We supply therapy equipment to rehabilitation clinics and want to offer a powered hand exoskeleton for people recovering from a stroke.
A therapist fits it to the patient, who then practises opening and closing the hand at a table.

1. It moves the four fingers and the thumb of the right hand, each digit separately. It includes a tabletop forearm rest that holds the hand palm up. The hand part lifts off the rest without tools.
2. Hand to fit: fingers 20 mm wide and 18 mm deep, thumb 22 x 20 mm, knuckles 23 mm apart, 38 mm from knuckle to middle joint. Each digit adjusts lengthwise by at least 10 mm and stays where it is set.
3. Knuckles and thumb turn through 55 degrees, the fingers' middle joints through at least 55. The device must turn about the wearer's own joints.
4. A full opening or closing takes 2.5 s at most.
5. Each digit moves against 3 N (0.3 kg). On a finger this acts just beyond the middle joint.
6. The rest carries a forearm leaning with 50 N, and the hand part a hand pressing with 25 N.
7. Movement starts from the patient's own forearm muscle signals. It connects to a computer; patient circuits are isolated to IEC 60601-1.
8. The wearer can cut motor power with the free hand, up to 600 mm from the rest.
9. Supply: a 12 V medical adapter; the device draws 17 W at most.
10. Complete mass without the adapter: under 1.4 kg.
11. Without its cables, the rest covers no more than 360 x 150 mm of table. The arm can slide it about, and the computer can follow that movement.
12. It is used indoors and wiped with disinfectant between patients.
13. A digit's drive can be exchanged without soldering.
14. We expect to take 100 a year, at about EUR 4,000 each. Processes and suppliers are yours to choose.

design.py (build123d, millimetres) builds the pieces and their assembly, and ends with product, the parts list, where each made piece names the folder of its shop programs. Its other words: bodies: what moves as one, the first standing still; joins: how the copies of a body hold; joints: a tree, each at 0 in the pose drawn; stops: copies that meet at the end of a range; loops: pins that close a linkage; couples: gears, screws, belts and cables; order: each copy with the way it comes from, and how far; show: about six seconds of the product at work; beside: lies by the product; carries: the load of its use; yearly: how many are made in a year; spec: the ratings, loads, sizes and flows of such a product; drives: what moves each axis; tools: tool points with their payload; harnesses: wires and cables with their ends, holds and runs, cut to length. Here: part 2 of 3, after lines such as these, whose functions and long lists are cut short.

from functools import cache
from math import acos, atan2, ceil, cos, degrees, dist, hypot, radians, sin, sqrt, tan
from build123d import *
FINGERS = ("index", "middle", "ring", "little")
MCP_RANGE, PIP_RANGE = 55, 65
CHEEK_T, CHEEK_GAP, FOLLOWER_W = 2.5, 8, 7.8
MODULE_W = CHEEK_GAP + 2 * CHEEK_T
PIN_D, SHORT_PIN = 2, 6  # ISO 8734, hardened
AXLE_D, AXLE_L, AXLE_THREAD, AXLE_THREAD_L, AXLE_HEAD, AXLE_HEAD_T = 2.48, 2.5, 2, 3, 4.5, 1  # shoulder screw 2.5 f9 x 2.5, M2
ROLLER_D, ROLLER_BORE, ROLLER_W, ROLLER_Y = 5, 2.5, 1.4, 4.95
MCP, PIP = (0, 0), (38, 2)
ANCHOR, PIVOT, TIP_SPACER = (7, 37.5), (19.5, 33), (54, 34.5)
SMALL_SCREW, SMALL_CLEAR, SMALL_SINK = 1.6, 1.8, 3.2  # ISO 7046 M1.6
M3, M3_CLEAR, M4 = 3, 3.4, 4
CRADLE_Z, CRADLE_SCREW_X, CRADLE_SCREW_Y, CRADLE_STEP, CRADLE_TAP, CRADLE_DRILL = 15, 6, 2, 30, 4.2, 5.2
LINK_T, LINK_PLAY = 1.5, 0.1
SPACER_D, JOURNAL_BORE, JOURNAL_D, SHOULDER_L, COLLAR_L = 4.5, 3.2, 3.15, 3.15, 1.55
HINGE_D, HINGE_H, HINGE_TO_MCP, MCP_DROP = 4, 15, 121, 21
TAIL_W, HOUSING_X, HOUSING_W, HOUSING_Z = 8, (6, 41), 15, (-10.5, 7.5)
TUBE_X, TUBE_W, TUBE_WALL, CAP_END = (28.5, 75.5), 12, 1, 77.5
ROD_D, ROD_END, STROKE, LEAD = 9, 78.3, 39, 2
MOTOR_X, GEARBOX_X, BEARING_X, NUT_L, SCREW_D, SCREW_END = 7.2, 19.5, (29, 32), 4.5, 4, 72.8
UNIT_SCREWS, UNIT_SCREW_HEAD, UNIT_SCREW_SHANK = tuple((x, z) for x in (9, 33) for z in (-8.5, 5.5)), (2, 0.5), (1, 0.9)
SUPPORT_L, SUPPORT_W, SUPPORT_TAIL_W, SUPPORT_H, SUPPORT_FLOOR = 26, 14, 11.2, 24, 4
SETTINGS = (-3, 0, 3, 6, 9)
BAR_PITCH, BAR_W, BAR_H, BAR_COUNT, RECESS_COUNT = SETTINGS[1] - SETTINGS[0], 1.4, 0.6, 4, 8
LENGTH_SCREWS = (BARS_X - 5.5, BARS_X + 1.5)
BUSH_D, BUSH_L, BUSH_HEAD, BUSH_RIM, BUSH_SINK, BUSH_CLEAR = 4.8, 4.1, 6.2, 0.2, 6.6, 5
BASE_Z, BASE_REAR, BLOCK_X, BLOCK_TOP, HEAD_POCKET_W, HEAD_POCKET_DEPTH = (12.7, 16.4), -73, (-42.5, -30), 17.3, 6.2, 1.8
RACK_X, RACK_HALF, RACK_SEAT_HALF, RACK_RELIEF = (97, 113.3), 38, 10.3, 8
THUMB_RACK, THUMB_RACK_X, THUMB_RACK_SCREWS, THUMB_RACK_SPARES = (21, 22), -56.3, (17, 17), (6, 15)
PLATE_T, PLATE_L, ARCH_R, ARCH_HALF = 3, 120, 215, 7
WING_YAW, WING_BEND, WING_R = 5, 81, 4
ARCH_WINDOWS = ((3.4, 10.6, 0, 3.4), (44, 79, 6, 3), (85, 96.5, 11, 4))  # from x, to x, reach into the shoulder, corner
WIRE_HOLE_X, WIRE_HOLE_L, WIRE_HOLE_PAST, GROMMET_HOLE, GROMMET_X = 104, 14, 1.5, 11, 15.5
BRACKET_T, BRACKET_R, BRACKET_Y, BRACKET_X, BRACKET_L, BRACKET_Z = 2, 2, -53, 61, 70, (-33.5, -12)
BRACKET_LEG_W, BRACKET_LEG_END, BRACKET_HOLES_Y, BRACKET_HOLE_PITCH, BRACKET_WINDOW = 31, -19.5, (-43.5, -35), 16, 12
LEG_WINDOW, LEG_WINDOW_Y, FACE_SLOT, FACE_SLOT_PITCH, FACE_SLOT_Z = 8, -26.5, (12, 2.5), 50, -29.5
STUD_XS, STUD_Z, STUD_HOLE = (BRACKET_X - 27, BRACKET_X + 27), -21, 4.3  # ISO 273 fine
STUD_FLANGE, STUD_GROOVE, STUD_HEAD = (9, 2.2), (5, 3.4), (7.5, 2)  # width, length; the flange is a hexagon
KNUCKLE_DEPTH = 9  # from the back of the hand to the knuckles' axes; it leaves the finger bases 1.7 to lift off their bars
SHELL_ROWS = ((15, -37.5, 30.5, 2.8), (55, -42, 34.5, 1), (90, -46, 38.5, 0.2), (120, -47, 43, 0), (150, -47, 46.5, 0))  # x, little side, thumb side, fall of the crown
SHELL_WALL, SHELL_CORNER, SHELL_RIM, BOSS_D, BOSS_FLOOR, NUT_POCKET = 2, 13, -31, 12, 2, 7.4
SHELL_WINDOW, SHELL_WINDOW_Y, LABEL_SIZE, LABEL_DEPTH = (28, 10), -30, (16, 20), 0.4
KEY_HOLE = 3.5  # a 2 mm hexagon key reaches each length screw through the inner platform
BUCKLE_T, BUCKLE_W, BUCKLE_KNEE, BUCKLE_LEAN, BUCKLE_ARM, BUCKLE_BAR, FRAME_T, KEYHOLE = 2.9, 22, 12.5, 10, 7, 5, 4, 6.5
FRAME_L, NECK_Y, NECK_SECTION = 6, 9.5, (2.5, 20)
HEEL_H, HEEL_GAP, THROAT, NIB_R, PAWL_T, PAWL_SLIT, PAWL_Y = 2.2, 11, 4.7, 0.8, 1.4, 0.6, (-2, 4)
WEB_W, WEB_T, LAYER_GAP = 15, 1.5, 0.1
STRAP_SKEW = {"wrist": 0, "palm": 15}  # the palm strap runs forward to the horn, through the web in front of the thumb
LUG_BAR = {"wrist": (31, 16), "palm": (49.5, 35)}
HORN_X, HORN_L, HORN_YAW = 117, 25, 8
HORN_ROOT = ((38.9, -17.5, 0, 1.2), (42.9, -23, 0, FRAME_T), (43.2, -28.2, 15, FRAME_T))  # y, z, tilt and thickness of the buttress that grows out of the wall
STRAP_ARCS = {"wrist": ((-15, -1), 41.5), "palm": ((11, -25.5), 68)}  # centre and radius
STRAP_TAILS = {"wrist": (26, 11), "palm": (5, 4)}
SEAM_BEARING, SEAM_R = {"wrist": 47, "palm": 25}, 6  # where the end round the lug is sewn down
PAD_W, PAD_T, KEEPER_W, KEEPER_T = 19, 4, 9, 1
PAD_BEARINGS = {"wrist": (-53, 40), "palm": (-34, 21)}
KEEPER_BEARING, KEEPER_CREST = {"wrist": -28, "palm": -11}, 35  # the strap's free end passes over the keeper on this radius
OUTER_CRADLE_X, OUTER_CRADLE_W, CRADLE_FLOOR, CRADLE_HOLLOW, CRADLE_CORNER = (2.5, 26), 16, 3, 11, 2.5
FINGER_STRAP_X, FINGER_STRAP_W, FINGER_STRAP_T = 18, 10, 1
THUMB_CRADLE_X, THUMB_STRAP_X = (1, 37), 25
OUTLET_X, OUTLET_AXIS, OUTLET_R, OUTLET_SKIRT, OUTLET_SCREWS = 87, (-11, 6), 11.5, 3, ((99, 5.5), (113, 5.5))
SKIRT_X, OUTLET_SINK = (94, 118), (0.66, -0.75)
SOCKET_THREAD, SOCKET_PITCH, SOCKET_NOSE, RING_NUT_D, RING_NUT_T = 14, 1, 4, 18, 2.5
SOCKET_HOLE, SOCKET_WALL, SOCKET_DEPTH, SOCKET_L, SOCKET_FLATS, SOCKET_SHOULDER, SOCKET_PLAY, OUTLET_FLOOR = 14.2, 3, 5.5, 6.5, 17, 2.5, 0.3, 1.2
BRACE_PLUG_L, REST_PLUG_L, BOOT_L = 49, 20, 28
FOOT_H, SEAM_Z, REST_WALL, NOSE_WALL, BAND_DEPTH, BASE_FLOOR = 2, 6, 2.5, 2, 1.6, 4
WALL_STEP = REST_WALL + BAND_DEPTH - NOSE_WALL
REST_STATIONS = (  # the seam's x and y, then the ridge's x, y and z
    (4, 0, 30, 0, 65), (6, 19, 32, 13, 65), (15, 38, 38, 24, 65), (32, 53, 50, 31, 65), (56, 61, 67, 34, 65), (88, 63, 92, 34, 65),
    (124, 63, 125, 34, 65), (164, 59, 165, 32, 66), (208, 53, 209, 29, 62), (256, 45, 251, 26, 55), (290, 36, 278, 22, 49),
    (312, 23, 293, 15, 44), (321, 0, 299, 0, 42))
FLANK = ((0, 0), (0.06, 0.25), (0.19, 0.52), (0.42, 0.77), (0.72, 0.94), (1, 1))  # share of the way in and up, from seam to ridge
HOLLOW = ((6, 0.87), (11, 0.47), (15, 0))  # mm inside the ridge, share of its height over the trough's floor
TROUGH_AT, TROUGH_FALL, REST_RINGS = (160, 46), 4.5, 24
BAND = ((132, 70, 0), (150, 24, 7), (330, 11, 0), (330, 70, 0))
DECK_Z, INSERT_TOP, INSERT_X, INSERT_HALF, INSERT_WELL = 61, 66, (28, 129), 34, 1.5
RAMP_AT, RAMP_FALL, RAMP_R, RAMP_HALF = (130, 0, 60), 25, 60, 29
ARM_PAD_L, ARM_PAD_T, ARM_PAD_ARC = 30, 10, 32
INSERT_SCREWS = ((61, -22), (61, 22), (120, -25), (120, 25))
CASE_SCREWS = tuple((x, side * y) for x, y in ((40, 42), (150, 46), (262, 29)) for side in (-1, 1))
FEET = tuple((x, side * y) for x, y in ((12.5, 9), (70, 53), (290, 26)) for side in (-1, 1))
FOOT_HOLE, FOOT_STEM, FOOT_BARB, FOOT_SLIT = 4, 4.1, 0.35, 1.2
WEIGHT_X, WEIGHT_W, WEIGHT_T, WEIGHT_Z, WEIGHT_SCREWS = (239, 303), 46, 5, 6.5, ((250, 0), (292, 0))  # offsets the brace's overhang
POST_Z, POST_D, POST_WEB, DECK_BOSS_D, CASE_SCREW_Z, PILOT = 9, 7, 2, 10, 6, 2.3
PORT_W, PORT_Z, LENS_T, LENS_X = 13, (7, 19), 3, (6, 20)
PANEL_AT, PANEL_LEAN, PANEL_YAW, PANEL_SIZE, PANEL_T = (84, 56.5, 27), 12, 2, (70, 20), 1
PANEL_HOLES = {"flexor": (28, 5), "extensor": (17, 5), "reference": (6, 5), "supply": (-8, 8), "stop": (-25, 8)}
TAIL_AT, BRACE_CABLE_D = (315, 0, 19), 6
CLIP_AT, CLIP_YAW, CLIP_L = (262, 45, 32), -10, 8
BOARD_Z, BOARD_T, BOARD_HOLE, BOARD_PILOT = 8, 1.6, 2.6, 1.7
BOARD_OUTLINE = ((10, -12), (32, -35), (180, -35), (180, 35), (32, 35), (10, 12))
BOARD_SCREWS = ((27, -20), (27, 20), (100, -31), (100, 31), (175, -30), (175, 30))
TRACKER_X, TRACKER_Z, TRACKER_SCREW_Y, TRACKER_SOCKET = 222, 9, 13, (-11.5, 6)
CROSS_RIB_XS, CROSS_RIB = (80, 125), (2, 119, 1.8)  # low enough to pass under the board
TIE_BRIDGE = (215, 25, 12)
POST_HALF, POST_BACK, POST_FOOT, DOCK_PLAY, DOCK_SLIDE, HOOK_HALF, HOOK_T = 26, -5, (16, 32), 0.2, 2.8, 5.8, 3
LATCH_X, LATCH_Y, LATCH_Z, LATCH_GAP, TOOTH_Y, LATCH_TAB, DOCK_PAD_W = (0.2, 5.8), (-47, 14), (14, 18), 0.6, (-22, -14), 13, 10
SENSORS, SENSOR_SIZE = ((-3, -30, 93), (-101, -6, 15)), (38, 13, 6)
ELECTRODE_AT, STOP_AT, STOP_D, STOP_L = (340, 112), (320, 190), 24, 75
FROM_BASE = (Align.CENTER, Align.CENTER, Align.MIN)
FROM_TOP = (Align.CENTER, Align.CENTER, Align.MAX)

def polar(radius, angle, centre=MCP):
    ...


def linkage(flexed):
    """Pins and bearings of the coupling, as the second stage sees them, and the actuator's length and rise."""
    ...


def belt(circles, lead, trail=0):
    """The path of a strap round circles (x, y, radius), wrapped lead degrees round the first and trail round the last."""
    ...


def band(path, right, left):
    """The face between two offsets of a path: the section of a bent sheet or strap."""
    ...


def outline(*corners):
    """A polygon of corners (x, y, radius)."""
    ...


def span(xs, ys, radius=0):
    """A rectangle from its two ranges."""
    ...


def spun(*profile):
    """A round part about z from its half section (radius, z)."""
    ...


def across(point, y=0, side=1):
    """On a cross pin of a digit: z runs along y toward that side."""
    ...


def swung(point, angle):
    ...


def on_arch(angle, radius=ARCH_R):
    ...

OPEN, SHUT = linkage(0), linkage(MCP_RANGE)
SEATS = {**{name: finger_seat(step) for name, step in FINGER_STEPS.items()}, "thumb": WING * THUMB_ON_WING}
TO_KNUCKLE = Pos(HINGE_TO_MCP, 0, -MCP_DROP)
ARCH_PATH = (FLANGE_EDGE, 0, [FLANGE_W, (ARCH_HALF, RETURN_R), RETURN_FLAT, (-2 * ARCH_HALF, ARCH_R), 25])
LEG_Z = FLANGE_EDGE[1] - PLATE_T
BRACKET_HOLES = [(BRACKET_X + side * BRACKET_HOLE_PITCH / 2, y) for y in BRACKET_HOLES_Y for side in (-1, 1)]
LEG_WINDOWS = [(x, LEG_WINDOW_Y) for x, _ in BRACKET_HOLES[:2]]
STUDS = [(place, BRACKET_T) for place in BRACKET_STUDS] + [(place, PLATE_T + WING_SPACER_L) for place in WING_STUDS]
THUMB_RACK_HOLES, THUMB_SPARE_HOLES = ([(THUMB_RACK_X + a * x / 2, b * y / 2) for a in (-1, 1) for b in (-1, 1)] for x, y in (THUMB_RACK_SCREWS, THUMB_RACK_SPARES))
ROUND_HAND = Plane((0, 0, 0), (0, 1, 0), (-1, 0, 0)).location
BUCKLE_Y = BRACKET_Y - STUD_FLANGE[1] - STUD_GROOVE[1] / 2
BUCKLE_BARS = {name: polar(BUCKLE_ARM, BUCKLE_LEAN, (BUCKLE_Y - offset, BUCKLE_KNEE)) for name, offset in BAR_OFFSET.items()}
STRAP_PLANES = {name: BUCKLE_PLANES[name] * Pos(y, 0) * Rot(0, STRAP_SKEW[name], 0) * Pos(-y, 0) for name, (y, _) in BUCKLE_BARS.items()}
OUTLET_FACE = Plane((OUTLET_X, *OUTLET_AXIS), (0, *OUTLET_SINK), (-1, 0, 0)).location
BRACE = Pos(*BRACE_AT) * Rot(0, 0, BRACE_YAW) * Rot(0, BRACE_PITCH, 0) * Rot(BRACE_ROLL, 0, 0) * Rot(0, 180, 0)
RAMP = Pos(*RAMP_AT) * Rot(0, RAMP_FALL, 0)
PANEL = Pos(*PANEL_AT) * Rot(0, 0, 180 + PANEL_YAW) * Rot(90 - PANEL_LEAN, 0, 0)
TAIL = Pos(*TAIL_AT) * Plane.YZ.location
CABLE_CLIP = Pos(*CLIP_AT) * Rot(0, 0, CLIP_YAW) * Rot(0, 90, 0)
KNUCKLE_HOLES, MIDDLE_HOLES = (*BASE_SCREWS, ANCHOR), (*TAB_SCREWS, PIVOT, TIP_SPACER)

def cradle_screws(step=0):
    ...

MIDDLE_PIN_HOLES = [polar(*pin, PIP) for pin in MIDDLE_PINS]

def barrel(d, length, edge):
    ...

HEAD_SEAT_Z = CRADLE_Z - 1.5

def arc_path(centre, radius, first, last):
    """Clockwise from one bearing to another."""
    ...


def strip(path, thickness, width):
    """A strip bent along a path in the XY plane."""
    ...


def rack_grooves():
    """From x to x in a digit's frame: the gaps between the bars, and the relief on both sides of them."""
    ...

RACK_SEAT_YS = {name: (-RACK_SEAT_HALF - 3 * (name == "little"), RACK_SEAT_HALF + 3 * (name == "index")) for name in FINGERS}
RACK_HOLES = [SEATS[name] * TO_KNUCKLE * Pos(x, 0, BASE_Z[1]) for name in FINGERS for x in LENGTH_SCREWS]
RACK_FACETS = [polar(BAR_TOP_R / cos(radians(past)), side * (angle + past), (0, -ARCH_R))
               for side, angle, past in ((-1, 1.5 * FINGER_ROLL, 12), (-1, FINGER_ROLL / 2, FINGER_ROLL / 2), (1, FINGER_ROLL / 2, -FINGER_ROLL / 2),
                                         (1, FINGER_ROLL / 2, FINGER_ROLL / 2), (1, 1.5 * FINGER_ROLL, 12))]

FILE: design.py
def rack_section():
    """Its back lies in the arch; its face has a flat for each finger."""
    with BuildSketch() as shape:
        add(band(ARCH_PATH, -PLATE_T - 9, -PLATE_T))
        add(outline(*[(y, z, 0) for y, z in RACK_FACETS], (RACK_HALF + 5, -30, 0), (-RACK_HALF - 5, -30, 0)), mode=Mode.SUBTRACT)
        Rectangle(2 * RACK_HALF, 60, mode=Mode.INTERSECT)
    return shape.sketch


def make_locating_rack():
    with BuildPart() as part:
        with BuildSketch(Plane.YZ.offset(RACK_X[0])):
            add(rack_section())
        extrude(amount=RACK_X[1] - RACK_X[0])
        for name in FINGERS:
            with BuildSketch(Plane(SEATS[name] * TO_KNUCKLE).offset(BASE_Z[1])):
                for xs in rack_grooves():
                    add(span(xs, RACK_SEAT_YS[name]))
            extrude(amount=-2 * BAR_H, mode=Mode.SUBTRACT)
        with Locations(*RACK_HOLES):
            Cylinder(BUSH_CLEAR / 2, 12, mode=Mode.SUBTRACT)
    return part.part


def make_thumb_rack():
    with BuildPart() as part:
        with BuildSketch(Plane.XY.offset(MCP_DROP - PLATE_T)):
            with Locations((THUMB_RACK_X, 0)):
                RectangleRounded(*THUMB_RACK, 2.5)
            with Locations(*THUMB_RACK_HOLES):
                Circle(SMALL_SCREW / 2, mode=Mode.SUBTRACT)
            with Locations(*[(x, 0) for x in LENGTH_SCREWS]):
                Circle(BUSH_CLEAR / 2, mode=Mode.SUBTRACT)
            with Locations(*THUMB_SPARE_HOLES):
                Circle(M3_CLEAR / 2, mode=Mode.SUBTRACT)
        extrude(amount=BASE_Z[1] - BAR_H - MCP_DROP + PLATE_T)
        with BuildSketch(Plane.XY.offset(BASE_Z[1])):
            for xs in rack_grooves():
                add(span(xs, (-THUMB_RACK[1], THUMB_RACK[1])))
        extrude(amount=-BAR_H, mode=Mode.SUBTRACT)
    return part.part


BRACKET_KNEE = (BRACKET_Y + BRACKET_T + BRACKET_R, LEG_Z - BRACKET_T - BRACKET_R)


def bracket_leg_outline():
    left, right = BRACKET_X - BRACKET_LEG_W / 2, BRACKET_X + BRACKET_LEG_W / 2
    return outline((left, BRACKET_KNEE[0], 0), (right, BRACKET_KNEE[0], 0), (right, BRACKET_LEG_END, 5), (left, BRACKET_LEG_END, 5))


def bracket_face_outline():
    half = ((BRACKET_LEG_W / 2, BRACKET_KNEE[1], 0), (BRACKET_LEG_W / 2, BRACKET_Z[1], 1), (BRACKET_L / 2, BRACKET_Z[1], 4), (BRACKET_L / 2, BRACKET_Z[0], 7))
    with BuildSketch() as shape:
        add(outline(*[(BRACKET_X + x, z, radius) for x, z, radius in half], *[(BRACKET_X - x, z, radius) for x, z, radius in reversed(half)]))
        with Locations((BRACKET_X, FACE_SLOT_Z)), GridLocations(FACE_SLOT_PITCH, 0, 2, 1):
            SlotOverall(*FACE_SLOT, mode=Mode.SUBTRACT)
    return shape.sketch


BRACKET_FACE_HOLES = [(BRACKET_X, BRACKET_WINDOW)] + [(x, STUD_HOLE) for x in STUD_XS]


def make_side_bracket():
    with BuildPart() as part:
        with BuildSketch(Plane.XY.offset(LEG_Z)):
            add(bracket_leg_outline())
            with Locations(*BRACKET_HOLES):
                Circle(M3_CLEAR / 2, mode=Mode.SUBTRACT)
            with Locations(*LEG_WINDOWS):
                Circle(LEG_WINDOW / 2, mode=Mode.SUBTRACT)
        extrude(amount=-BRACKET_T)
        with BuildSketch(Plane.YZ.offset(BRACKET_X)):
            add(band(((BRACKET_KNEE[0], LEG_Z), 180, [(90, BRACKET_R + BRACKET_T)]), 0, BRACKET_T))
        extrude(amount=BRACKET_LEG_W / 2, both=True)
        with BuildSketch(Plane.XZ.offset(-BRACKET_Y)):
            add(bracket_face_outline())
            for x, d in BRACKET_FACE_HOLES:
                with Locations((x, STUD_Z)):
                    Circle(d / 2, mode=Mode.SUBTRACT)
        extrude(amount=-BRACKET_T)
    return part.part


def outlet_body(wall=0):
    """The fairing sinks from the socket's axis onto the fold of the wing."""
    with BuildPart() as part:
        for x, radius, sunk in ((0, OUTLET_R, 0), (12, 11.2, 1), (22, 9.8, 3.4), (29, 7.4, 6.6), (33, 4.5, 9.2)):
            inset = wall * (1 - x / 16.5)
            with BuildSketch(Plane.YZ.offset(OUTLET_X + x + 2 * inset)), Locations(Vector(OUTLET_AXIS) + Vector(OUTLET_SINK) * sunk):
                Circle(radius - wall)
        loft()
    return part.part


def socket_pocket():
    with BuildSketch() as shape:
        RegularPolygon((SOCKET_FLATS + SOCKET_PLAY) / 2, 6, major_radius=False)
    return shape.sketch


def make_cable_outlet():
    """In the wing's frame."""
    skirt = ((9, 0), 180, [9, (WING_BEND, WING_R + PLATE_T), 3.5])
    with BuildPart() as hollow:
        add(outlet_body(2))
        with BuildSketch(Plane.YZ.offset(OUTLET_X - 1)):
            add(band(skirt, -OUTLET_FLOOR, WING_R))
        extrude(amount=40, mode=Mode.SUBTRACT)
        split(bisect_by=Plane.YZ.offset(OUTLET_X + SOCKET_DEPTH))
    with BuildPart() as part:
        add(outlet_body())
        with BuildSketch(Plane.YZ.offset(SKIRT_X[0])):
            add(band(skirt, -OUTLET_SKIRT, 0))
        extrude(amount=SKIRT_X[1] - SKIRT_X[0])
        fillet(part.edges().filter_by(Axis.Z).group_by(Axis.Y)[-1], 3)
        with BuildSketch(Plane.YZ.offset(OUTLET_X - 1)):
            add(band(skirt, 0, WING_R))
        extrude(amount=40, mode=Mode.SUBTRACT)
        add(hollow.part, mode=Mode.SUBTRACT)
        with BuildSketch(Plane(on_arch(-WING_BEND / 2, WING_R + PLATE_T)).offset(-4)), Locations((WIRE_HOLE_X, 0)):  # way for the wires, open to the socket's slot
            add(span((OUTLET_X + SOCKET_DEPTH - WIRE_HOLE_X, WIRE_HOLE_L / 2 - 0.5), (-5, 5), 2))
        extrude(amount=11, mode=Mode.SUBTRACT)
        with BuildSketch(Plane(OUTLET_FACE)):  # the socket slides in from the platform's side
            SlotCenterPoint((OUTLET_R, 0), (0, 0), SOCKET_HOLE)
        extrude(amount=-SOCKET_L - SOCKET_PLAY, mode=Mode.SUBTRACT)
        with BuildSketch(Plane(OUTLET_FACE).offset(-SOCKET_WALL)):
            add(socket_pocket())
            Rectangle(2 * OUTLET_R, SOCKET_FLATS + SOCKET_PLAY, align=(Align.MIN, Align.CENTER))
        extrude(amount=-SOCKET_SHOULDER - SOCKET_PLAY, mode=Mode.SUBTRACT)
        with Locations(*OUTLET_SCREWS):
            Cylinder(M3_CLEAR / 2, 3 * OUTLET_SKIRT, mode=Mode.SUBTRACT)
    return part.part


# ---- Inner platform and straps

def inset_points(points, by):
    """Points of an open curve, moved to their left."""
    moved = []
    for k, (x, y) in enumerate(points):
        (x0, y0), (x1, y1) = points[max(k - 1, 0)], points[min(k + 1, len(points) - 1)]
        step = by / hypot(x1 - x0, y1 - y0)
        moved.append((x - (y1 - y0) * step, y + (x1 - x0) * step))
    return moved


def hand_form(wall=0):
    """Its back is concentric with the arch, so that all four knuckles lie equally deep."""
    radius = ARCH_R - MCP_DROP + KNUCKLE_DEPTH + SHELL_WALL - wall
    with BuildPart() as part:
        for x, ulnar, radial, fall in SHELL_ROWS:
            with BuildSketch(Plane.YZ.offset(x)) as section:
                add(span((ulnar + wall, radial - wall), (-49 - wall, 0)))
                with Locations((0, -ARCH_R - fall)):
                    Circle(radius, mode=Mode.INTERSECT)
                fillet(section.vertices().sort_by(Axis.Y)[-2:], SHELL_CORNER - wall)
        loft()
    return part.part


def strap_frame(length):
    """A round bar along z on a slotted plate that reaches so far toward -y."""
    with BuildPart() as part:
        with BuildSketch(Plane.ZY):
            add(span((-BUCKLE_W / 2, BUCKLE_W / 2), (-length, 0)))
            add(span((-WEB_W / 2 - 0.6, WEB_W / 2 + 0.6), (-BUCKLE_BAR / 2 - WEB_T - 0.8, 1), 0.6), mode=Mode.SUBTRACT)
        extrude(amount=FRAME_T / 2, both=True)
        Cylinder(BUCKLE_BAR / 2, BUCKLE_W)
    return part.part


def twisted_neck(*sections):
    """Ruled through rectangles: each is a place, a thickness along its x and a width along its z."""
    corners = ((-0.5, -0.5), (0.5, -0.5), (0.5, 0.5), (-0.5, 0.5))
    with BuildPart() as part:
        loft([Face(Wire.make_polygon([(place * Pos(a * thickness, 0, b * width)).position for a, b in corners])) for place, thickness, width in sections], ruled=True)
    return part.part


def horn():
    """Rises from the wall well behind the index knuckle, and turns into the palm strap's lug."""
    root = [(Pos(HORN_X, y, z) * Rot(0, 0, HORN_YAW) * Rot(0, -tilt, 0) * ROUND_HAND, thickness, HORN_L) for y, z, tilt, thickness in HORN_ROOT]
    return twisted_neck(*root, (STRAP_PLANES["palm"] * Pos(*LUG_BAR["palm"]) * Pos(0, -FRAME_L), FRAME_T, BUCKLE_W))


def make_inner_platform():
    rear, front = SHELL_ROWS[0][0] + 1, SHELL_ROWS[-1][0] - 3
    with BuildPart() as label:  # recess for the size label
        add(hand_form(SHELL_WALL - LABEL_DEPTH))
        with Locations((rear, 0)):
            Box(2 * LABEL_SIZE[0], LABEL_SIZE[1], 40, mode=Mode.INTERSECT)
    with BuildPart() as part:
        add(hand_form())
        with Locations(*[place * Pos(0, 0, -sheet) for place, sheet in STUDS]):
            Cylinder(BOSS_D / 2, 24, align=FROM_TOP)
        add(hand_form(SHELL_WALL), mode=Mode.SUBTRACT)
        with BuildSketch(Plane.XZ):  # the rim
            add(span((0, 160), (-60, 0)))
            add(outline((rear, -5, 0), (rear, SHELL_RIM, 6), (125, SHELL_RIM, 4), (136, -18.5, 8), (front, -15.8, 0), (front, -5, 0)), mode=Mode.SUBTRACT)
        extrude(amount=60, both=True, mode=Mode.SUBTRACT)
        with BuildSketch():  # the front corners and the window
            add(span((0, 160), (-60, 60)))
            add(outline((0, -60, 0), (124, -60, 0), (front, -39, 12), (front, 39, 12), (130, 60, 0), (0, 60, 0)), mode=Mode.SUBTRACT)
            with Locations((BRACKET_X, SHELL_WINDOW_Y)):
                SlotOverall(*SHELL_WINDOW)
        extrude(amount=SHELL_RIM, mode=Mode.SUBTRACT)
        add(label.part, mode=Mode.SUBTRACT)
        with Locations(*RACK_HOLES):
            Cylinder(KEY_HOLE / 2, 12, align=FROM_TOP, mode=Mode.SUBTRACT)
        add(horn())
        for name, bar in LUG_BAR.items():
            with Locations(STRAP_PLANES[name] * Pos(*bar)):
                add(strap_frame(FRAME_L if name == "palm" else bar[1]))
        for place, sheet in STUDS:
            with BuildSketch(Plane(place).offset(-sheet - BOSS_FLOOR)):
                RegularPolygon(NUT_POCKET / 2, 6, major_radius=False)
            extrude(amount=-26, mode=Mode.SUBTRACT)
            with Locations(place * Pos(0, 0, -sheet)):
                Cylinder(STUD_HOLE / 2, 16, mode=Mode.SUBTRACT)
    return part.part


def buckle_outline():
    return outline((0, -21, 6.5), (BUCKLE_W / 2, 10, 3), (BUCKLE_W / 2, BUCKLE_KNEE, 0), (-BUCKLE_W / 2, BUCKLE_KNEE, 0), (-BUCKLE_W / 2, 10, 3))


def buckle(name):
    """On a stud along x; the keyhole's wide end passes the stud's head, and two pawls click over its neck."""
    seat = STUD_GROOVE[0] / 2 + 0.2
    bar = Pos(-BUCKLE_Y, 0) * Pos(*BUCKLE_BARS[name]) * Rot(0, STRAP_SKEW[name], 0) * Rot(0, 0, -BUCKLE_LEAN)  # square to its strap
    with BuildPart() as part:
        with BuildSketch(Plane.ZY):
            add(buckle_outline())
        extrude(amount=BUCKLE_T / 2, both=True)
        with BuildSketch(Plane.ZY):  # heels that bear on the bracket on both sides of the stud's flange
            add(buckle_outline())
            Rectangle(HEEL_GAP, 2 * BUCKLE_KNEE, mode=Mode.SUBTRACT)
            add(span((-BUCKLE_W, BUCKLE_W), (PAWL_Y[0], BUCKLE_KNEE)), mode=Mode.INTERSECT)
        extrude(amount=-BUCKLE_T / 2 - HEEL_H)
        with Locations(bar):
            add(strap_frame(FRAME_L))
        add(twisted_neck((Pos(0, NECK_Y), *NECK_SECTION), (bar * Pos(0, -FRAME_L), FRAME_T, BUCKLE_W)))
        with BuildSketch(Plane.ZY):
            add(span((-seat - PAWL_T - PAWL_SLIT, seat + PAWL_T + PAWL_SLIT), (PAWL_Y[0], PAWL_Y[1] + 1), 0.25))
            add(span((-seat - PAWL_T, seat + PAWL_T), PAWL_Y), mode=Mode.SUBTRACT)
            SlotCenterPoint((0, KEYHOLE / 2), (0, 0), 2 * seat)
            with Locations((0, KEYHOLE)):
                Circle(STUD_HEAD[0] / 2 + 0.2)
            with Locations((0, PAWL_Y[1] / 2)), GridLocations(THROAT + 2 * NIB_R, 0, 2, 1):
                Circle(NIB_R, mode=Mode.SUBTRACT)
        extrude(amount=BUCKLE_T, both=True, mode=Mode.SUBTRACT)
    return part.part


def make_buckle():
    return buckle("wrist")


def make_palm_buckle():
    return buckle("palm")


def strap_path(name):
    """Over the hand from bar to bar; each end folds back and lies on the strap."""
    (centre, radius), wrap = STRAP_ARCS[name], (BUCKLE_BAR + WEB_T) / 2
    upper = (*centre, radius + WEB_T + LAYER_GAP)
    rise = WEB_T + KEEPER_T + 2 * LAYER_GAP + KEEPER_W ** 2 / (8 * KEEPER_CREST)
    crest = polar(radius + rise - KEEPER_CREST, KEEPER_BEARING[name], centre)
    seam = polar(upper[2] + SEAM_R + LAYER_GAP, SEAM_BEARING[name], centre)
    return belt([upper, (*crest, KEEPER_CREST), (*BUCKLE_BARS[name], wrap), (*centre, -radius), (*LUG_BAR[name], wrap), (*seam, -SEAM_R), upper], *STRAP_TAILS[name])


WRIST_PAD_PATH, PALM_PAD_PATH = (arc_path(centre, radius - (WEB_T + PAD_T) / 2, *PAD_BEARINGS[name]) for name, (centre, radius) in STRAP_ARCS.items())
KEEPER_LEG = PAD_T + WEB_T + LAYER_GAP - KEEPER_T
KEEPER_PATH = ((-(PAD_W + KEEPER_T) / 2, -PAD_T - WEB_T / 2), 90, [KEEPER_LEG, (-90, 1.5 * KEEPER_T), PAD_W - 2 * KEEPER_T, (-90, 1.5 * KEEPER_T), KEEPER_LEG])


def make_palm_strap():
    return strip(strap_path("palm"), WEB_T, WEB_W)


def make_wrist_strap():
    return strip(strap_path("wrist"), WEB_T, WEB_W)


def make_palm_pad():
    return strip(PALM_PAD_PATH, PAD_T, PAD_W)


def make_wrist_pad():
    return strip(WRIST_PAD_PATH, PAD_T, PAD_W)


def make_pad_keeper():
    return strip(KEEPER_PATH, KEEPER_T, KEEPER_W)


# ---- Forearm rest

def trough_z(x):
    return TROUGH_AT[1] - (x - TROUGH_AT[0]) * tan(radians(TROUGH_FALL))

def ring(half):
    """A closed curve through the points of one side, from nose to tail, and their mirror images."""
    points = [*half, *[(x, -y, z) for x, y, z in half[-2:0:-1]]]
    seam = [station[:2] for station in REST_STATIONS]
    steps = [dist(a, b) for a, b in zip(seam, seam[1:])]
    steps += steps[::-1]
    return Wire([Edge.make_spline(points, periodic=True, parameters=[sum(steps[:k]) for k in range(len(steps) + 1)])])


def seam_ring(inset, z, rear=0):
    seam = [station[:2] for station in REST_STATIONS]
    closed = [(seam[1][0], -seam[1][1]), *seam, (seam[-2][0], -seam[-2][1])]
    return Face(ring([(*inset_points(closed, -inset - rear * (x > 100))[k + 1], z) for k, (x, _) in enumerate(seam)]))


def meridian(station, inset, sunk):
    """Evenly spaced points from the seam over the ridge to the trough's floor, so far inside the skin."""
    x0, y0, x1, y1, top = station
    run = dist((x0, y0), (x1, y1))
    ux, uy = (x1 - x0) / run, (y1 - y0) / run
    floor = trough_z(x1 + HOLLOW[-1][0] * ux)
    skin = Edge.make_spline([(way * run, SEAM_Z + rise * (top - SEAM_Z)) for way, rise in FLANK] + [(run + way, floor + rise * (top - floor)) for way, rise in HOLLOW])
    shares = [k / REST_RINGS for k in range(REST_RINGS + 1)]
    points = [skin @ share + (skin % share).cross(Vector(0, 0, inset)) for share in shares]
    low, high = SEAM_Z - points[0].Y, trough_z(x0 + points[-1].X * ux) - sunk - points[-1].Y
    return [(x0 + p.X * ux, y0 + p.X * uy, p.Y + low * (1 - share) ** 8 + high * share ** 8) for p, share in zip(points, shares)]


@cache
def rest_form(front=0, rear=0):
    """The rest's body, so far inside the skin at its front and its rear."""
    meridians = [meridian(station, rear if station[0] > 100 else front, rear) for station in REST_STATIONS]
    return Solid.make_loft([ring(list(points)) for points in zip(*meridians)])


def insert_outline(grown=0):
    front, rear, half = INSERT_X[0] - grown, INSERT_X[1] + grown, INSERT_HALF + grown
    return outline((front, -half, 27 + grown), (rear, -half, 6 + grown), (rear, half, 6 + grown), (front, half, 27 + grown))


def deck(wall=0):
    """The seat of the mounting insert, and the hollow ramp that falls from it into the trough."""
    with BuildPart() as part:
        with BuildSketch(Plane.XY.offset(DECK_Z - wall)):
            add(insert_outline(0.3))
            add(span((INSERT_X[1] - 10, 172), (-RAMP_HALF, RAMP_HALF)))
        extrude(amount=-30)
        with Locations(RAMP * Pos(-1.5, 0, RAMP_R) * Rot(0, 90, 0)):
            Cylinder(RAMP_R + wall, 80, align=FROM_BASE, mode=Mode.SUBTRACT)
            if wall:
                Cylinder(RAMP_R + wall, wall, align=FROM_TOP, mode=Mode.SUBTRACT)
    return part.part


def band_recess():
    with BuildPart() as cutter:
        with BuildSketch(Plane.XZ):
            add(outline(*BAND))
        extrude(amount=80, both=True)
        add(rest_form(BAND_DEPTH, BAND_DEPTH), mode=Mode.SUBTRACT)
    return cutter.part


def rest_room():
    with BuildPart() as room:
        add(rest_form(NOSE_WALL, NOSE_WALL + WALL_STEP))
        add(deck(REST_WALL))
        with BuildSketch(Plane.XY.offset(DECK_Z - REST_WALL)):
            add(insert_outline(10))
        extrude(amount=10, mode=Mode.SUBTRACT)
        with Locations(*[(x, y, DECK_Z - 8) for x, y in INSERT_SCREWS]):
            Cylinder(DECK_BOSS_D / 2, 60, align=FROM_BASE, mode=Mode.SUBTRACT)
        for x, y in CASE_SCREWS:
            with BuildSketch(Plane.XY.offset(POST_Z)):  # a web ties each post to the wall
                add(span((x - POST_WEB / 2, x + POST_WEB / 2), sorted((y, 2 * y))))
                with Locations((x, y)):
                    Circle(POST_D / 2)
            extrude(amount=60, mode=Mode.SUBTRACT)
        with BuildSketch(Plane(PANEL).offset(-REST_WALL)):
            RectangleRounded(PANEL_SIZE[0] + 5, PANEL_SIZE[1] + 5, 10)
        extrude(amount=15, mode=Mode.SUBTRACT)
        with Locations(TAIL * Pos(0, 0, -SOCKET_DEPTH)):
            Cylinder(11.5, 15, align=FROM_BASE, mode=Mode.SUBTRACT)
    return room.part


def make_rest_shell():
    with BuildPart() as part:
        add(rest_form())
        add(band_recess(), mode=Mode.SUBTRACT)
        add(deck())
        with Locations(TAIL):
            Cylinder(10, SOCKET_DEPTH, align=FROM_TOP)
            Cylinder(10, 15, align=FROM_BASE, mode=Mode.SUBTRACT)
            Cylinder(SOCKET_HOLE / 2, 24, mode=Mode.SUBTRACT)
        with BuildSketch(Plane(TAIL).offset(-SOCKET_WALL)):
            add(socket_pocket())
        extrude(amount=-SOCKET_L, mode=Mode.SUBTRACT)
        with BuildSketch(Plane(CABLE_CLIP)):  # keeps the brace cable off the forearm
            Circle(BRACE_CABLE_D / 2 + 1.5)
            add(span((-2.5, 2.5), (-10, 0)))
            Circle(BRACE_CABLE_D / 2, mode=Mode.SUBTRACT)
            add(span((-2.3, 2.3), (0, 6)), mode=Mode.SUBTRACT)
        extrude(amount=CLIP_L / 2, both=True)
        add(rest_room(), mode=Mode.SUBTRACT)
        with BuildSketch(Plane.XY.offset(DECK_Z)):
            add(insert_outline(0.3))
        extrude(amount=10, mode=Mode.SUBTRACT)
        with BuildSketch(Plane.YZ):
            add(span((-PORT_W / 2, PORT_W / 2), PORT_Z))
        extrude(amount=12, mode=Mode.SUBTRACT)
        with BuildSketch(Plane(PANEL)):
            RectangleRounded(PANEL_SIZE[0] + 0.6, PANEL_SIZE[1] + 0.6, 8.3)
        extrude(amount=15, mode=Mode.SUBTRACT)
        for x, d in PANEL_HOLES.values():
            with Locations(PANEL * Pos(x, 0)):
                Cylinder(d / 2 + 0.2, 4 * REST_WALL, mode=Mode.SUBTRACT)
        with Locations(*[(x, y, POST_Z) for x, y in CASE_SCREWS]):
            Cylinder(PILOT / 2, 9, align=FROM_BASE, mode=Mode.SUBTRACT)
        with Locations(*[(x, y, DECK_Z) for x, y in INSERT_SCREWS]):
            Cylinder(2, 6, align=FROM_TOP, mode=Mode.SUBTRACT)  # M3 heat-set inserts
    return part.part


def make_rest_base():
    with BuildPart() as part:
        loft([seam_ring(2.5, FOOT_H), seam_ring(0.8, FOOT_H + 1.5), seam_ring(0.3, SEAM_Z)])
        extrude(seam_ring(NOSE_WALL + 0.5, SEAM_Z, WALL_STEP), 1.2, dir=(0, 0, 1))  # lip that locates the shell
        extrude(seam_ring(NOSE_WALL + 2, BASE_FLOOR, WALL_STEP), 5, dir=(0, 0, 1), mode=Mode.SUBTRACT)
        with BuildSketch(Plane.XY.offset(BASE_FLOOR)):  # ribs
            add(span((189, 191), (-38, 38)))
            for y in (-37, 37):
                add(span((48, 251), (y - 1, y + 1)))
        extrude(amount=4)
        with BuildSketch(Plane.XY.offset(BASE_FLOOR)), Locations(*[(x, 0) for x in CROSS_RIB_XS]):
            Rectangle(*CROSS_RIB[:2])
        extrude(amount=CROSS_RIB[2])
        with Locations(TIE_BRIDGE):
            Box(9, 4, TIE_BRIDGE[2] - BASE_FLOOR, align=FROM_TOP)
            with Locations((0, 0, -2)):
                Box(4, 4, 3, align=FROM_TOP, mode=Mode.SUBTRACT)
        with Locations(*[(x, y, FOOT_H) for x, y in CASE_SCREWS]):
            Cylinder(5, POST_Z - FOOT_H, align=FROM_BASE)
            Cylinder(3.2, CASE_SCREW_Z - FOOT_H, align=FROM_BASE, mode=Mode.SUBTRACT)
            Hole(1.65)
        with Locations(*[(x, y, FOOT_H) for x, y in WEIGHT_SCREWS]):
            Cylinder(10, WEIGHT_Z - FOOT_H, align=FROM_BASE)
            Cylinder(3.2, WEIGHT_Z - REST_WALL - FOOT_H, align=FROM_BASE, mode=Mode.SUBTRACT)
            Hole(M3_CLEAR / 2)
        for points, top in ((BOARD_SCREWS, BOARD_Z), ([(TRACKER_X, side * TRACKER_SCREW_Y) for side in (-1, 1)], TRACKER_Z)):
            with Locations(*[(x, y, top) for x, y in points]):
                Cylinder(3.2, top - BASE_FLOOR, align=FROM_TOP)
                Hole(BOARD_PILOT / 2)
        with BuildSketch(), Locations((TRACKER_X, 0)):  # the tracker's window
            SlotOverall(16, 11)
        extrude(amount=SEAM_Z, mode=Mode.SUBTRACT)
        with Locations(*FEET):
            Hole(FOOT_HOLE / 2)
    return part.part


def weight_outline():
    return span(WEIGHT_X, (-WEIGHT_W / 2, WEIGHT_W / 2), 6)


def make_tail_weight():
    with BuildPart() as part:
        with BuildSketch():
            add(weight_outline())
            with Locations(*WEIGHT_SCREWS):
                Circle(M3 / 2, mode=Mode.SUBTRACT)
        extrude(amount=WEIGHT_T)
    return part.part


def dock_post():
    """In the brace's frame. The wrist slot drops over a rigid hook, and the brace slides back under its lip"""
    first, last = ARCH_WINDOWS[0][:2]
    back, neck, under = first + DOCK_PLAY + DOCK_SLIDE, last - DOCK_PLAY, -PLATE_T - DOCK_PLAY
    tip, top = neck + DOCK_SLIDE, under - HOOK_T
    with BuildPart() as part:
        with BuildSketch(Plane.YZ.offset(POST_BACK)):
            Polygon((-POST_HALF, -PLATE_T), (POST_HALF, -PLATE_T), (POST_HALF, 4), POST_FOOT, (-POST_HALF, POST_FOOT[1]), align=None)
            with Locations((0, -ARCH_R)):
                Circle(ARCH_R, mode=Mode.SUBTRACT)
        extrude(amount=neck - POST_BACK)
        with BuildSketch(Plane(on_arch(HOOK_HALF) * Plane.XZ.location)):
            add(outline((back, 1, 0), (back, top + 1.5, 1.5), (neck - 0.5, top, 3), (tip, top, 1.5), (tip, under - 0.5, 0), (tip - 0.8, under, 0), (neck, under, 0), (neck, 1, 0)))
        revolve(axis=Axis((0, 0, -ARCH_R), (1, 0, 0)), revolution_arc=2 * HOOK_HALF)
        with BuildSketch(Plane.XY.offset(LATCH_Z[0] - 1)):  # tunnel for the latch
            add(span((LATCH_X[0] - LATCH_GAP, back), LATCH_Y))
        extrude(amount=POST_FOOT[1], mode=Mode.SUBTRACT)
        with BuildSketch(Plane.XY.offset(-PLATE_T)):  # shaft for its tooth
            add(span((first + DOCK_PLAY - LATCH_GAP, back), (TOOTH_Y[0] - 2.5, TOOTH_Y[1] + 1)))
        extrude(amount=POST_FOOT[1], mode=Mode.SUBTRACT)
        for name in FINGERS:
            with BuildSketch(Plane(SEATS[name]).offset(SUPPORT_H)):  # a pad that bears the rear support at every setting
                add(span((SETTINGS[0] - 3, SETTINGS[-1] + 2), (-DOCK_PAD_W / 2, DOCK_PAD_W / 2), 1))
            extrude(amount=12)
    return part.part


def dock_latch():
    """A leaf whose tooth fills the slot behind the hook. A finger presses its tab down, beside the wrist, to free the brace"""
    with BuildPart() as part:
        with BuildSketch(Plane.XY.offset(LATCH_Z[0])):
            add(span(LATCH_X, (LATCH_Y[0] + 1, LATCH_Y[1] + 1)))
            with Locations((sum(LATCH_X) / 2, LATCH_Y[0] + LATCH_TAB / 2)):
                RectangleRounded(LATCH_TAB, LATCH_TAB, 3)
        extrude(amount=LATCH_Z[1] - LATCH_Z[0])
        with BuildSketch(Plane.XY.offset(LATCH_Z[0])):
            add(span((ARCH_WINDOWS[0][0] + DOCK_PLAY, LATCH_X[1]), TOOTH_Y))
        extrude(amount=-LATCH_Z[0] - PLATE_T)
        chamfer(part.edges().group_by(Axis.Z)[0], 0.3)
    return part.part


def make_mounting_insert():
    with BuildPart() as part:
        with BuildSketch(Plane.XY.offset(DECK_Z)):
            add(insert_outline())
        extrude(amount=INSERT_TOP - DECK_Z)
        fillet(part.edges().group_by(Axis.Z)[-1], 1)
        with BuildSketch(Plane.XY.offset(INSERT_TOP)):
            add(insert_outline(-3))
        extrude(amount=-INSERT_WELL, mode=Mode.SUBTRACT)
        with Locations(BRACE):
            add(dock_post())
        with BuildSketch(Plane.XY.offset(DECK_Z)):
            add(insert_outline())
        extrude(amount=50, mode=Mode.INTERSECT)
        with Locations(BRACE):
            add(dock_latch())
        with Locations(*[(x, y, DECK_Z) for x, y in INSERT_SCREWS]):
            Cylinder(M3_CLEAR / 2, 10, mode=Mode.SUBTRACT)
    return part.part


ARM_PAD_PATH = arc_path((0, RAMP_R), RAMP_R - ARM_PAD_T / 2, 180 - ARM_PAD_ARC / 2, 180 + ARM_PAD_ARC / 2)


def make_forearm_pad():
    return strip(ARM_PAD_PATH, ARM_PAD_T, ARM_PAD_L)


def make_socket_panel():
    with BuildPart() as part:
        with BuildSketch():
            RectangleRounded(*PANEL_SIZE, 8)
            for x, d in PANEL_HOLES.values():
                with Locations((x, 0)):
                    Circle(d / 2 + 0.2, mode=Mode.SUBTRACT)
        extrude(amount=PANEL_T)
    return part.part


def make_light_guide():
    with BuildPart() as part:
        with BuildSketch():
            half = PORT_W / 2 - 0.2
            add(outline((LENS_X[0], -half, 1), (LENS_X[0] + 4, -half, 1), (LENS_X[1], -2.5, 1), (LENS_X[1], 2.5, 1), (LENS_X[0] + 4, half, 1), (LENS_X[0], half, 1)))
        extrude(amount=LENS_T)
    return part.part


def make_controller_board():
    with BuildPart() as part:
        with BuildSketch():
            Polygon(*BOARD_OUTLINE, align=None)
            with Locations(*BOARD_SCREWS):
                Circle(BOARD_HOLE / 2, mode=Mode.SUBTRACT)
        extrude(amount=BOARD_T)
    return part.part


# ---- The bought actuator, along x from its hinge pin

UNIT_SCREW_SEATS = [across(hole, -HOUSING_W / 2, -1) for hole in UNIT_SCREWS]


def make_actuator_housing():
    with BuildPart() as part:
        with BuildSketch(Plane.YZ.offset(HOUSING_X[0])):
            add(span((-HOUSING_W / 2, HOUSING_W / 2), HOUSING_Z, 1))
        extrude(amount=HOUSING_X[1] - HOUSING_X[0])
        with BuildSketch(Plane.XZ):
            SlotCenterPoint((HOUSING_X[0] / 2, 0), (0, 0), TAIL_W)
            Circle(HINGE_D / 2 + 0.06, mode=Mode.SUBTRACT)
        extrude(amount=TAIL_W / 2, both=True)
        with BuildSketch(Plane.YZ.offset(MOTOR_X)):
            RectangleRounded(TUBE_W, TUBE_W, 0.5)
        extrude(amount=HOUSING_X[1], mode=Mode.SUBTRACT)
        with Locations(*UNIT_SCREW_SEATS):
            add(unit_screw(), mode=Mode.SUBTRACT)
    return part.part


def unit_screw():
    (head, height), (d, length) = UNIT_SCREW_HEAD, UNIT_SCREW_SHANK
    return spun((0, 0), (head / 2, 0), (head / 2, -height), (d / 2, -height), (d / 2, -height - length), (0, -height - length))


def make_actuator_screw():
    with BuildPart() as part:
        add(unit_screw())
        with BuildSketch():
            Rectangle(1.2, 0.25)
            Rectangle(0.25, 1.2)
        extrude(amount=-0.3, mode=Mode.SUBTRACT)
    return part.part


def make_actuator_tube():
    with BuildPart() as part:
        with BuildSketch(Plane.YZ.offset(TUBE_X[0])):
            RectangleRounded(TUBE_W, TUBE_W, 0.5)
            Rectangle(TUBE_W - 2 * TUBE_WALL, TUBE_W - 2 * TUBE_WALL, mode=Mode.SUBTRACT)
        extrude(amount=TUBE_X[1] - TUBE_X[0])
        with Locations(across((TUBE_X[1] - 4.5, 0))):
            Hole(1)
    return part.part


def make_actuator_cap():
    with BuildPart() as part:
        with BuildSketch(Plane.YZ.offset(TUBE_X[1])):
            RectangleRounded(TUBE_W, TUBE_W, 0.5)
            Circle(ROD_D / 2 + 0.04, mode=Mode.SUBTRACT)
        extrude(amount=CAP_END - TUBE_X[1])
    return part.part


def make_actuator_gearmotor():
    with BuildPart() as part:
        with BuildSketch(Plane.YZ.offset(MOTOR_X)):
            Circle(5.9)
            Rectangle(12, 10, mode=Mode.INTERSECT)
        extrude(amount=GEARBOX_X - MOTOR_X)
        with Locations(*[(x, 0, 0) for x in (GEARBOX_X + 0.5, GEARBOX_X + 4.5, TUBE_X[0] - 0.5)]):
            Box(1, 12, 10)
        with BuildSketch(Plane.YZ.offset(GEARBOX_X)):
            Circle(3.4)
            with Locations((4.5, 3.5), (-4.5, -3.5)):
                Circle(1)
        extrude(amount=TUBE_X[0] - GEARBOX_X)
    return part.part


def make_actuator_bearing():
    with BuildPart() as part:
        with BuildSketch(Plane.YZ.offset(BEARING_X[0])):
            Circle(TUBE_W / 2 - TUBE_WALL)
            Circle(1.5, mode=Mode.SUBTRACT)
        extrude(amount=BEARING_X[1] - BEARING_X[0])
    return part.part


def make_actuator_lead_screw():
    with BuildPart() as part:
        for d, first, last in ((SCREW_D, TUBE_X[0] + 0.05, BEARING_X[0] - 0.05), (2.96, BEARING_X[0] - 0.1, BEARING_X[1] + 0.1), (SCREW_D, BEARING_X[1] + 0.05, SCREW_END)):
            with BuildSketch(Plane.YZ.offset(first)):
                Circle(d / 2)
            extrude(amount=last - first)
    return part.part


def make_actuator_rod():
    with BuildPart() as part:
        with BuildSketch(Plane.YZ.offset(BEARING_X[1])):
            RectangleRounded(9.9, 9.9, 1)
            add(span((-2.2, 2.2), (-6, -4.6)), mode=Mode.SUBTRACT)
        extrude(amount=NUT_L)
        with Locations(Pos(BEARING_X[1], 0, 0) * Rot(0, 90, 0)):
            Cylinder(ROD_D / 2, ROD_END - BEARING_X[1], align=FROM_BASE)
            Cylinder(SCREW_D / 2 + 0.04, SCREW_END + 0.5 - BEARING_X[1], align=FROM_BASE, mode=Mode.SUBTRACT)
            Hole(M3 / 2)
    return part.part


def make_actuator_potentiometer():
    """A straight resistive strip; its wiper rides on the nut."""
    with BuildPart() as part:
        with BuildSketch(Plane.XY.offset(TUBE_WALL - TUBE_W / 2)):
            add(span((BEARING_X[1] + 0.5, TUBE_X[1] - 0.5), (-2, 2)))
        extrude(amount=0.3)
    return part.part


# ---- Other bought parts

def headed_screw(d, length, head, height, recess):
    with BuildPart() as part:
        Cylinder(head / 2, height, align=FROM_BASE)
        fillet(part.edges().sort_by(Axis.Z)[-1], 0.7 * height)
        Cylinder(d / 2, length, align=FROM_TOP)
        with BuildSketch(Plane.XY.offset(height)):
            if recess == "hexagon":
                RegularPolygon(d / 3, 6, major_radius=False)
            else:
                Rectangle(0.8 * d, 0.22 * d)
                Rectangle(0.22 * d, 0.8 * d)
        extrude(amount=-0.6 * height, mode=Mode.SUBTRACT)
    return part.part


def make_cheek_screw():
    with BuildPart() as part:
        add(spun((0, 0), (1.5, 0), (1.5, 1.5 - SMALL_SINK / 2), (SMALL_SCREW / 2, (SMALL_SCREW - SMALL_SINK) / 2), (SMALL_SCREW / 2, -5), (0, -5)))
        with BuildSketch():
            Rectangle(1.6, 0.35)
            Rectangle(0.35, 1.6)
        extrude(amount=-0.6, mode=Mode.SUBTRACT)
    return part.part


def make_small_screw():
    return headed_screw(SMALL_SCREW, 5, 3.2, 1.3, "cross")


def make_button_screw(length):
    return headed_screw(M3, length, 5.7, 1.65, "hexagon")


def make_tapping_screw(d, length):
    return headed_screw(d, length, 1.9 * d, 0.83 * d, "cross")


def make_nut(d, flats, height):
    with BuildPart() as part:
        with BuildSketch():
            RegularPolygon(flats / 2, 6, major_radius=False)
            Circle(d / 2, mode=Mode.SUBTRACT)
        extrude(amount=height)
    return part.part


def make_dowel(length):
    return spun((0, length), *barrel(PIN_D, length, 0.2)[:2], (PIN_D / 2, 0.2), (PIN_D / 2 - 0.2, 0), (0, 0))


def make_roller_axle():
    with BuildPart() as part:
        Cylinder(AXLE_THREAD / 2, AXLE_THREAD_L, align=FROM_TOP)
        Cylinder(AXLE_D / 2, AXLE_L, align=FROM_BASE)
        with Locations((0, 0, AXLE_L)):
            Cylinder(AXLE_HEAD / 2, AXLE_HEAD_T, align=FROM_BASE)
        chamfer(part.edges().sort_by(Axis.Z)[-1], 0.3)
        with BuildSketch(Plane.XY.offset(AXLE_L + AXLE_HEAD_T)):
            RegularPolygon(0.75, 6, major_radius=False)
        extrude(amount=-1.2, mode=Mode.SUBTRACT)
    return part.part


def make_threaded_insert():
    return spun((M3 / 2, 0), (2, 0), (2, -4), (M3 / 2, -4))


def make_foot():
    """A glide with a split, barbed stem, so that the arm can slide the rest and its tracker over the table"""
    stem, catch = FOOT_HOLE / 2 - 0.1, BASE_FLOOR - FOOT_H + 0.1
    with BuildPart() as part:
        add(spun((0, FOOT_STEM), (stem - 0.5, FOOT_STEM), (FOOT_HOLE / 2 + FOOT_BARB, catch), (stem, catch), (stem, 0), (6, 0), (5, -FOOT_H), (0, -FOOT_H)))
        Box(FOOT_SLIT, 2 * FOOT_HOLE, FOOT_STEM, align=FROM_BASE, mode=Mode.SUBTRACT)
    return part.part


def make_grommet():
    r = GROMMET_HOLE / 2
    return spun((r - 1, 1), (r + 1, 1), (r + 1.5, 0), (r, 0), (r, -PLATE_T), (r + 1.5, -PLATE_T), (r + 1, -PLATE_T - 1), (r - 1, -PLATE_T - 1))


def make_round_socket():
    r, top = SOCKET_THREAD / 2, RING_NUT_T + SOCKET_NOSE
    with BuildPart() as part:
        add(spun((0, -SOCKET_L), (r, -SOCKET_L), (r, top), (5.5, top), (5.5, 2), (0, 2)))
        with BuildSketch(Plane.XY.offset(-SOCKET_WALL)):
            RegularPolygon(SOCKET_FLATS / 2, 6, major_radius=False)
        extrude(amount=-SOCKET_SHOULDER)
    return part.part


def make_ring_nut():
    with BuildPart() as part:
        with BuildSketch():
            Circle(RING_NUT_D / 2)
            Circle(SOCKET_THREAD / 2, mode=Mode.SUBTRACT)
            with PolarLocations(RING_NUT_D / 2, 4, 45):  # for a tubular key
                Rectangle(1.8, 2, mode=Mode.SUBTRACT)
        extrude(amount=RING_NUT_T)
    return part.part


def round_plug(length, collars, waist=()):
    """A screw-locking plug along z, with ribbed collars and a rubber boot."""
    with BuildPart() as part:
        add(spun((0, 0), (7.3, 0), *waist, (7.3, length), (4.6, length), (3.4, length + BOOT_L), (0, length + BOOT_L)))
        for first, last in collars:
            with BuildSketch(Plane.XY.offset(first)):
                Circle(8.7)
                with PolarLocations(9, 16):
                    Circle(0.8, mode=Mode.SUBTRACT)
            extrude(amount=last - first)
        Cylinder(SOCKET_THREAD / 2, SOCKET_NOSE, align=FROM_BASE, mode=Mode.SUBTRACT)
    return part.part


def make_brace_plug():
    return round_plug(BRACE_PLUG_L, ((0, 12), (32, BRACE_PLUG_L)), ((7.3, 12), (6.3, 17), (6.3, 20), (7.3, 32)))


def make_rest_plug():
    return round_plug(REST_PLUG_L, ((0, 10),))


def make_supply_jack():
    return spun((0, -13), (3.25, -13), (3.25, -8), (4, -8), (4, 0), (5, 0), (5, 2), (2.85, 2), (2.85, -7.5), (0, -7.5))


def make_sensor_socket():
    return spun((0, -9), (2.5, -9), (2.5, 0), (3.8, 0), (3.8, 2), (1.8, 2), (1.8, -3), (0, -3))


def make_stop_socket():
    return spun((0, -13), (3.3, -13), (3.3, -9), (4, -9), (4, 0), (5.5, 0), (5.5, 2), (3, 2), (3, -5), (0, -5))


def make_stop_switch():
    """A grip for the wearer's free hand, with a mushroom button on its end; its flats keep it from rolling away"""
    r = STOP_D / 2
    with BuildPart() as part:
        add(spun((0, 0), (4, 0), (r - 2, 14), (5, 14), (5, STOP_L - 7), (r - 1, STOP_L - 7), (r - 1, STOP_L - 3), (6, STOP_L), (0, STOP_L)))
        with BuildSketch(Plane.XY.offset(14)):
            RectangleRounded(STOP_D, STOP_D, 6)
        extrude(amount=STOP_L - 26)
    return part.part


def make_emg_sensor():
    with BuildPart() as part:
        with BuildSketch():
            RectangleRounded(*SENSOR_SIZE[:2], 4)
        extrude(amount=SENSOR_SIZE[2])
        fillet(part.edges().group_by(Axis.Z)[-1], 1.5)
    return part.part


def make_reference_electrode():
    return spun((0, 0), (7, 0), (7, 4), (5, 6), (0, 6))


def make_tracker():
    with BuildPart() as part:
        with BuildSketch():
            RectangleRounded(28, 33, 2)
            with GridLocations(0, 2 * TRACKER_SCREW_Y, 1, 2):
                Circle(BOARD_HOLE / 2, mode=Mode.SUBTRACT)
        extrude(amount=BOARD_T)
        with BuildSketch():
            SlotOverall(14, 9)
        extrude(amount=FOOT_H + 1 - TRACKER_Z)
        with Locations((3, 0, BOARD_T)):
            Box(12, 9, 2, align=FROM_BASE)
        with Locations((TRACKER_SOCKET[0], 0, BOARD_T)):
            Box(4.5, 9.9, TRACKER_SOCKET[1], align=FROM_BASE)
    return part.part


# ---- Layout: where each copy stands, on which body, and in what order it is fitted

PLACES, BODIES = {}, {"frame": []}
JOINS, JOINTS, LOOPS, COUPLES, STOPS, DRIVES, TOOLS = [], [], [], [], [], [], []
ACTUATOR_FORCE, ACTUATOR_SPEED = 22, 18  # the bridges pass the motor's full current; the controller sets a lower limit for each patient
FINGER_LOAD_KG = 0.3
FINGER_TORQUE = 360  # N mm that this resistance asks of a straight knuckle, with the middle joint's share and dry rollers
ARM_LOAD, HAND_LOAD = 50, 25
ALONG_FINGER = Plane.YZ.location
PIN_END = (0, 0)
STRAPPED = {"Outer cradle": ("Finger strap", FINGER_STRAP_X, sum(OUTER_CRADLE_X) / 2), "Thumb cradle": ("Thumb strap", THUMB_STRAP_X, THUMB_STRAP_X)}  # its strap, and where strap and pad lie


def fit(piece, place, body="frame"):
    PLACES.setdefault(piece, []).append(place)
    BODIES.setdefault(body, []).append(f"{piece}-{len(PLACES[piece])}")
    return BODIES[body][-1]


def point(frame, x=0, y=0, z=0):
    return [round(v, 4) for v in (frame * Pos(x, y, z)).position]


def way(frame, x=0, y=0, z=0):
    return [round(v, 6) for v in (frame * Pos(x, y, z)).position - frame.position]


def put(copies, frame=None, travel=15, **towards):
    step = {"put": [copies] if isinstance(copies, str) else copies}
    return {**step, "from": way(frame or Pos(), **towards), "travel": travel} if towards else step


def join(copies, other, how):
    JOINS.extend([copy, other, how] for copy in ([copies] if isinstance(copies, str) else copies))
    return copies


def hinge(name, on, moves, frame, at, travel):
    JOINTS.append({"name": name, "type": "hinge", "on": on, "moves": moves, "at": point(frame, at[0], 0, at[1]), "axis": way(frame, y=1),
                   "range": sorted(round(v, 3) for v in travel)})


def cheek_screws(frame, holes, side, body):
    return put([fit("Cheek screw", frame * across(hole, side * MODULE_W / 2, side), body) for hole in holes], frame, y=side)


def rollers(frame, holes, side, body):
    return [put([fit(piece, frame * across(hole, side * y, side), body) for hole in holes], frame, y=side) for piece, y in (("Roller", ROLLER_Y), ("Roller axle", FOLLOWER_W / 2))]


def collar(frame, hole, y, body):
    return put(fit("Collar", frame * across(hole, y), body), frame, y=-1)


def cradle(piece, frame, body):
    shell = fit(piece, frame, body)
    screws = [fit("Cradle screw", frame * Pos(x, y, HEAD_SEAT_Z) * Rot(180, 0, 0), body) for x, y, _ in cradle_screws()]
    steps = [put(shell, frame, z=-1), put(screws, frame, z=-1)]
    if piece in STRAPPED:
        loop, strap_x, pad_x = STRAPPED[piece]
        strap = fit(loop, frame * Pos(strap_x, 0) * ALONG_FINGER, body)  # threaded through both windows, closed by hook and loop
        pad = join(fit("Finger pad", frame * Pos(pad_x, 0) * ALONG_FINGER, body), shell, "glue")
        steps += [{"put": [strap], "in_place": "threaded"}, put(pad, frame, 30, x=1)]
        TOOLS.append({"on": shell, "at": point(frame, strap_x, 0, CRADLE_Z - CRADLE_FLOOR), "payload_kg": FINGER_LOAD_KG})
    return steps


def second_stage(name, base, knuckle, now):
    """The steps that build the middle joint's guide and its coupling on the first follower."""
    carrier, middle, lever, link, push = (f"{name} {word}" for word in ("first follower", "second follower", "lever", "link", "push link"))
    tip = knuckle * swung(PIP, now["follower"] - OPEN["follower"]) * Pos(-PIP[0], 0, -PIP[1])
    inside, lever_y = CHEEK_GAP / 2, -LINK_T - LINK_PLAY
    lever_copy = fit("Lever", knuckle * Pos(0, lever_y) * swung(PIVOT, now["lever"]), lever)
    links = [fit("Coupling link", base * swung(ANCHOR, now["link"]), link), fit("Push link", knuckle * swung(now["crank"], now["push"]), push)]
    link_pins = join([fit("Link pin", knuckle * across(now[end], LINK_T / 2 + LINK_PLAY, -1), lever) for end in ("top", "crank")], lever_copy, "press")
    slider = fit("Middle follower", tip, middle)
    wrist_pin = join(fit("Short pin", tip * across(OPEN["wrist"], -SHORT_PIN / 2), middle), slider, "glue")
    travel = {key: (OPEN[key] - now[key], SHUT[key] - now[key]) for key in ("follower", "lever", "link", "push")}
    hinge(f"{name} PIP", carrier, middle, knuckle, PIP, travel["follower"])
    hinge(f"{name} lever", carrier, lever, knuckle, PIVOT, travel["lever"])
    hinge(f"{name} push link", lever, push, knuckle, now["crank"], [a - b for a, b in zip(travel["push"], travel["lever"])])
    swing = [linkage(flexed)["link"] - now["link"] for flexed in range(MCP_RANGE + 1)]
    hinge(f"{name} link", "frame", link, base, ANCHOR, (min(swing), max(swing)))
    for pair, at in (([link, lever], now["top"]), ([push, middle], now["wrist"])):
        LOOPS.append({"between": pair, "at": point(knuckle, at[0], 0, at[1]), "axis": way(knuckle, y=1)})
    return [
        put(fit("Middle cheek radial", knuckle, carrier), knuckle, y=1),
        put([fit("Pivot post", knuckle * across(PIVOT, inside, -1), carrier), fit("Tip spacer", knuckle * across(TIP_SPACER, inside, -1), carrier)], knuckle, y=-1),
        cheek_screws(knuckle, MIDDLE_HOLES, 1, carrier),
        collar(knuckle, PIVOT, inside - SHOULDER_L - COLLAR_L, carrier),
        {"group": f"{name} coupling", "steps": [put(lever_copy), put(links, knuckle, y=1), put(link_pins, knuckle, y=1), put(slider, knuckle, 30, x=1),
                                                put(wrist_pin, knuckle, y=1)]},
        put(f"@{name} coupling", knuckle, y=-1),
        *rollers(tip, MIDDLE_PIN_HOLES, 1, middle),
        collar(knuckle, PIVOT, -inside, carrier),
        put(fit("Middle cheek ulnar", knuckle, carrier), knuckle, y=-1),
        cheek_screws(knuckle, MIDDLE_HOLES, -1, carrier),
        *rollers(tip, MIDDLE_PIN_HOLES, -1, middle),
        *cradle("Inner cradle", knuckle, carrier),
        *cradle("Outer cradle", tip * Pos(CRADLE_STEP, 0), middle)]
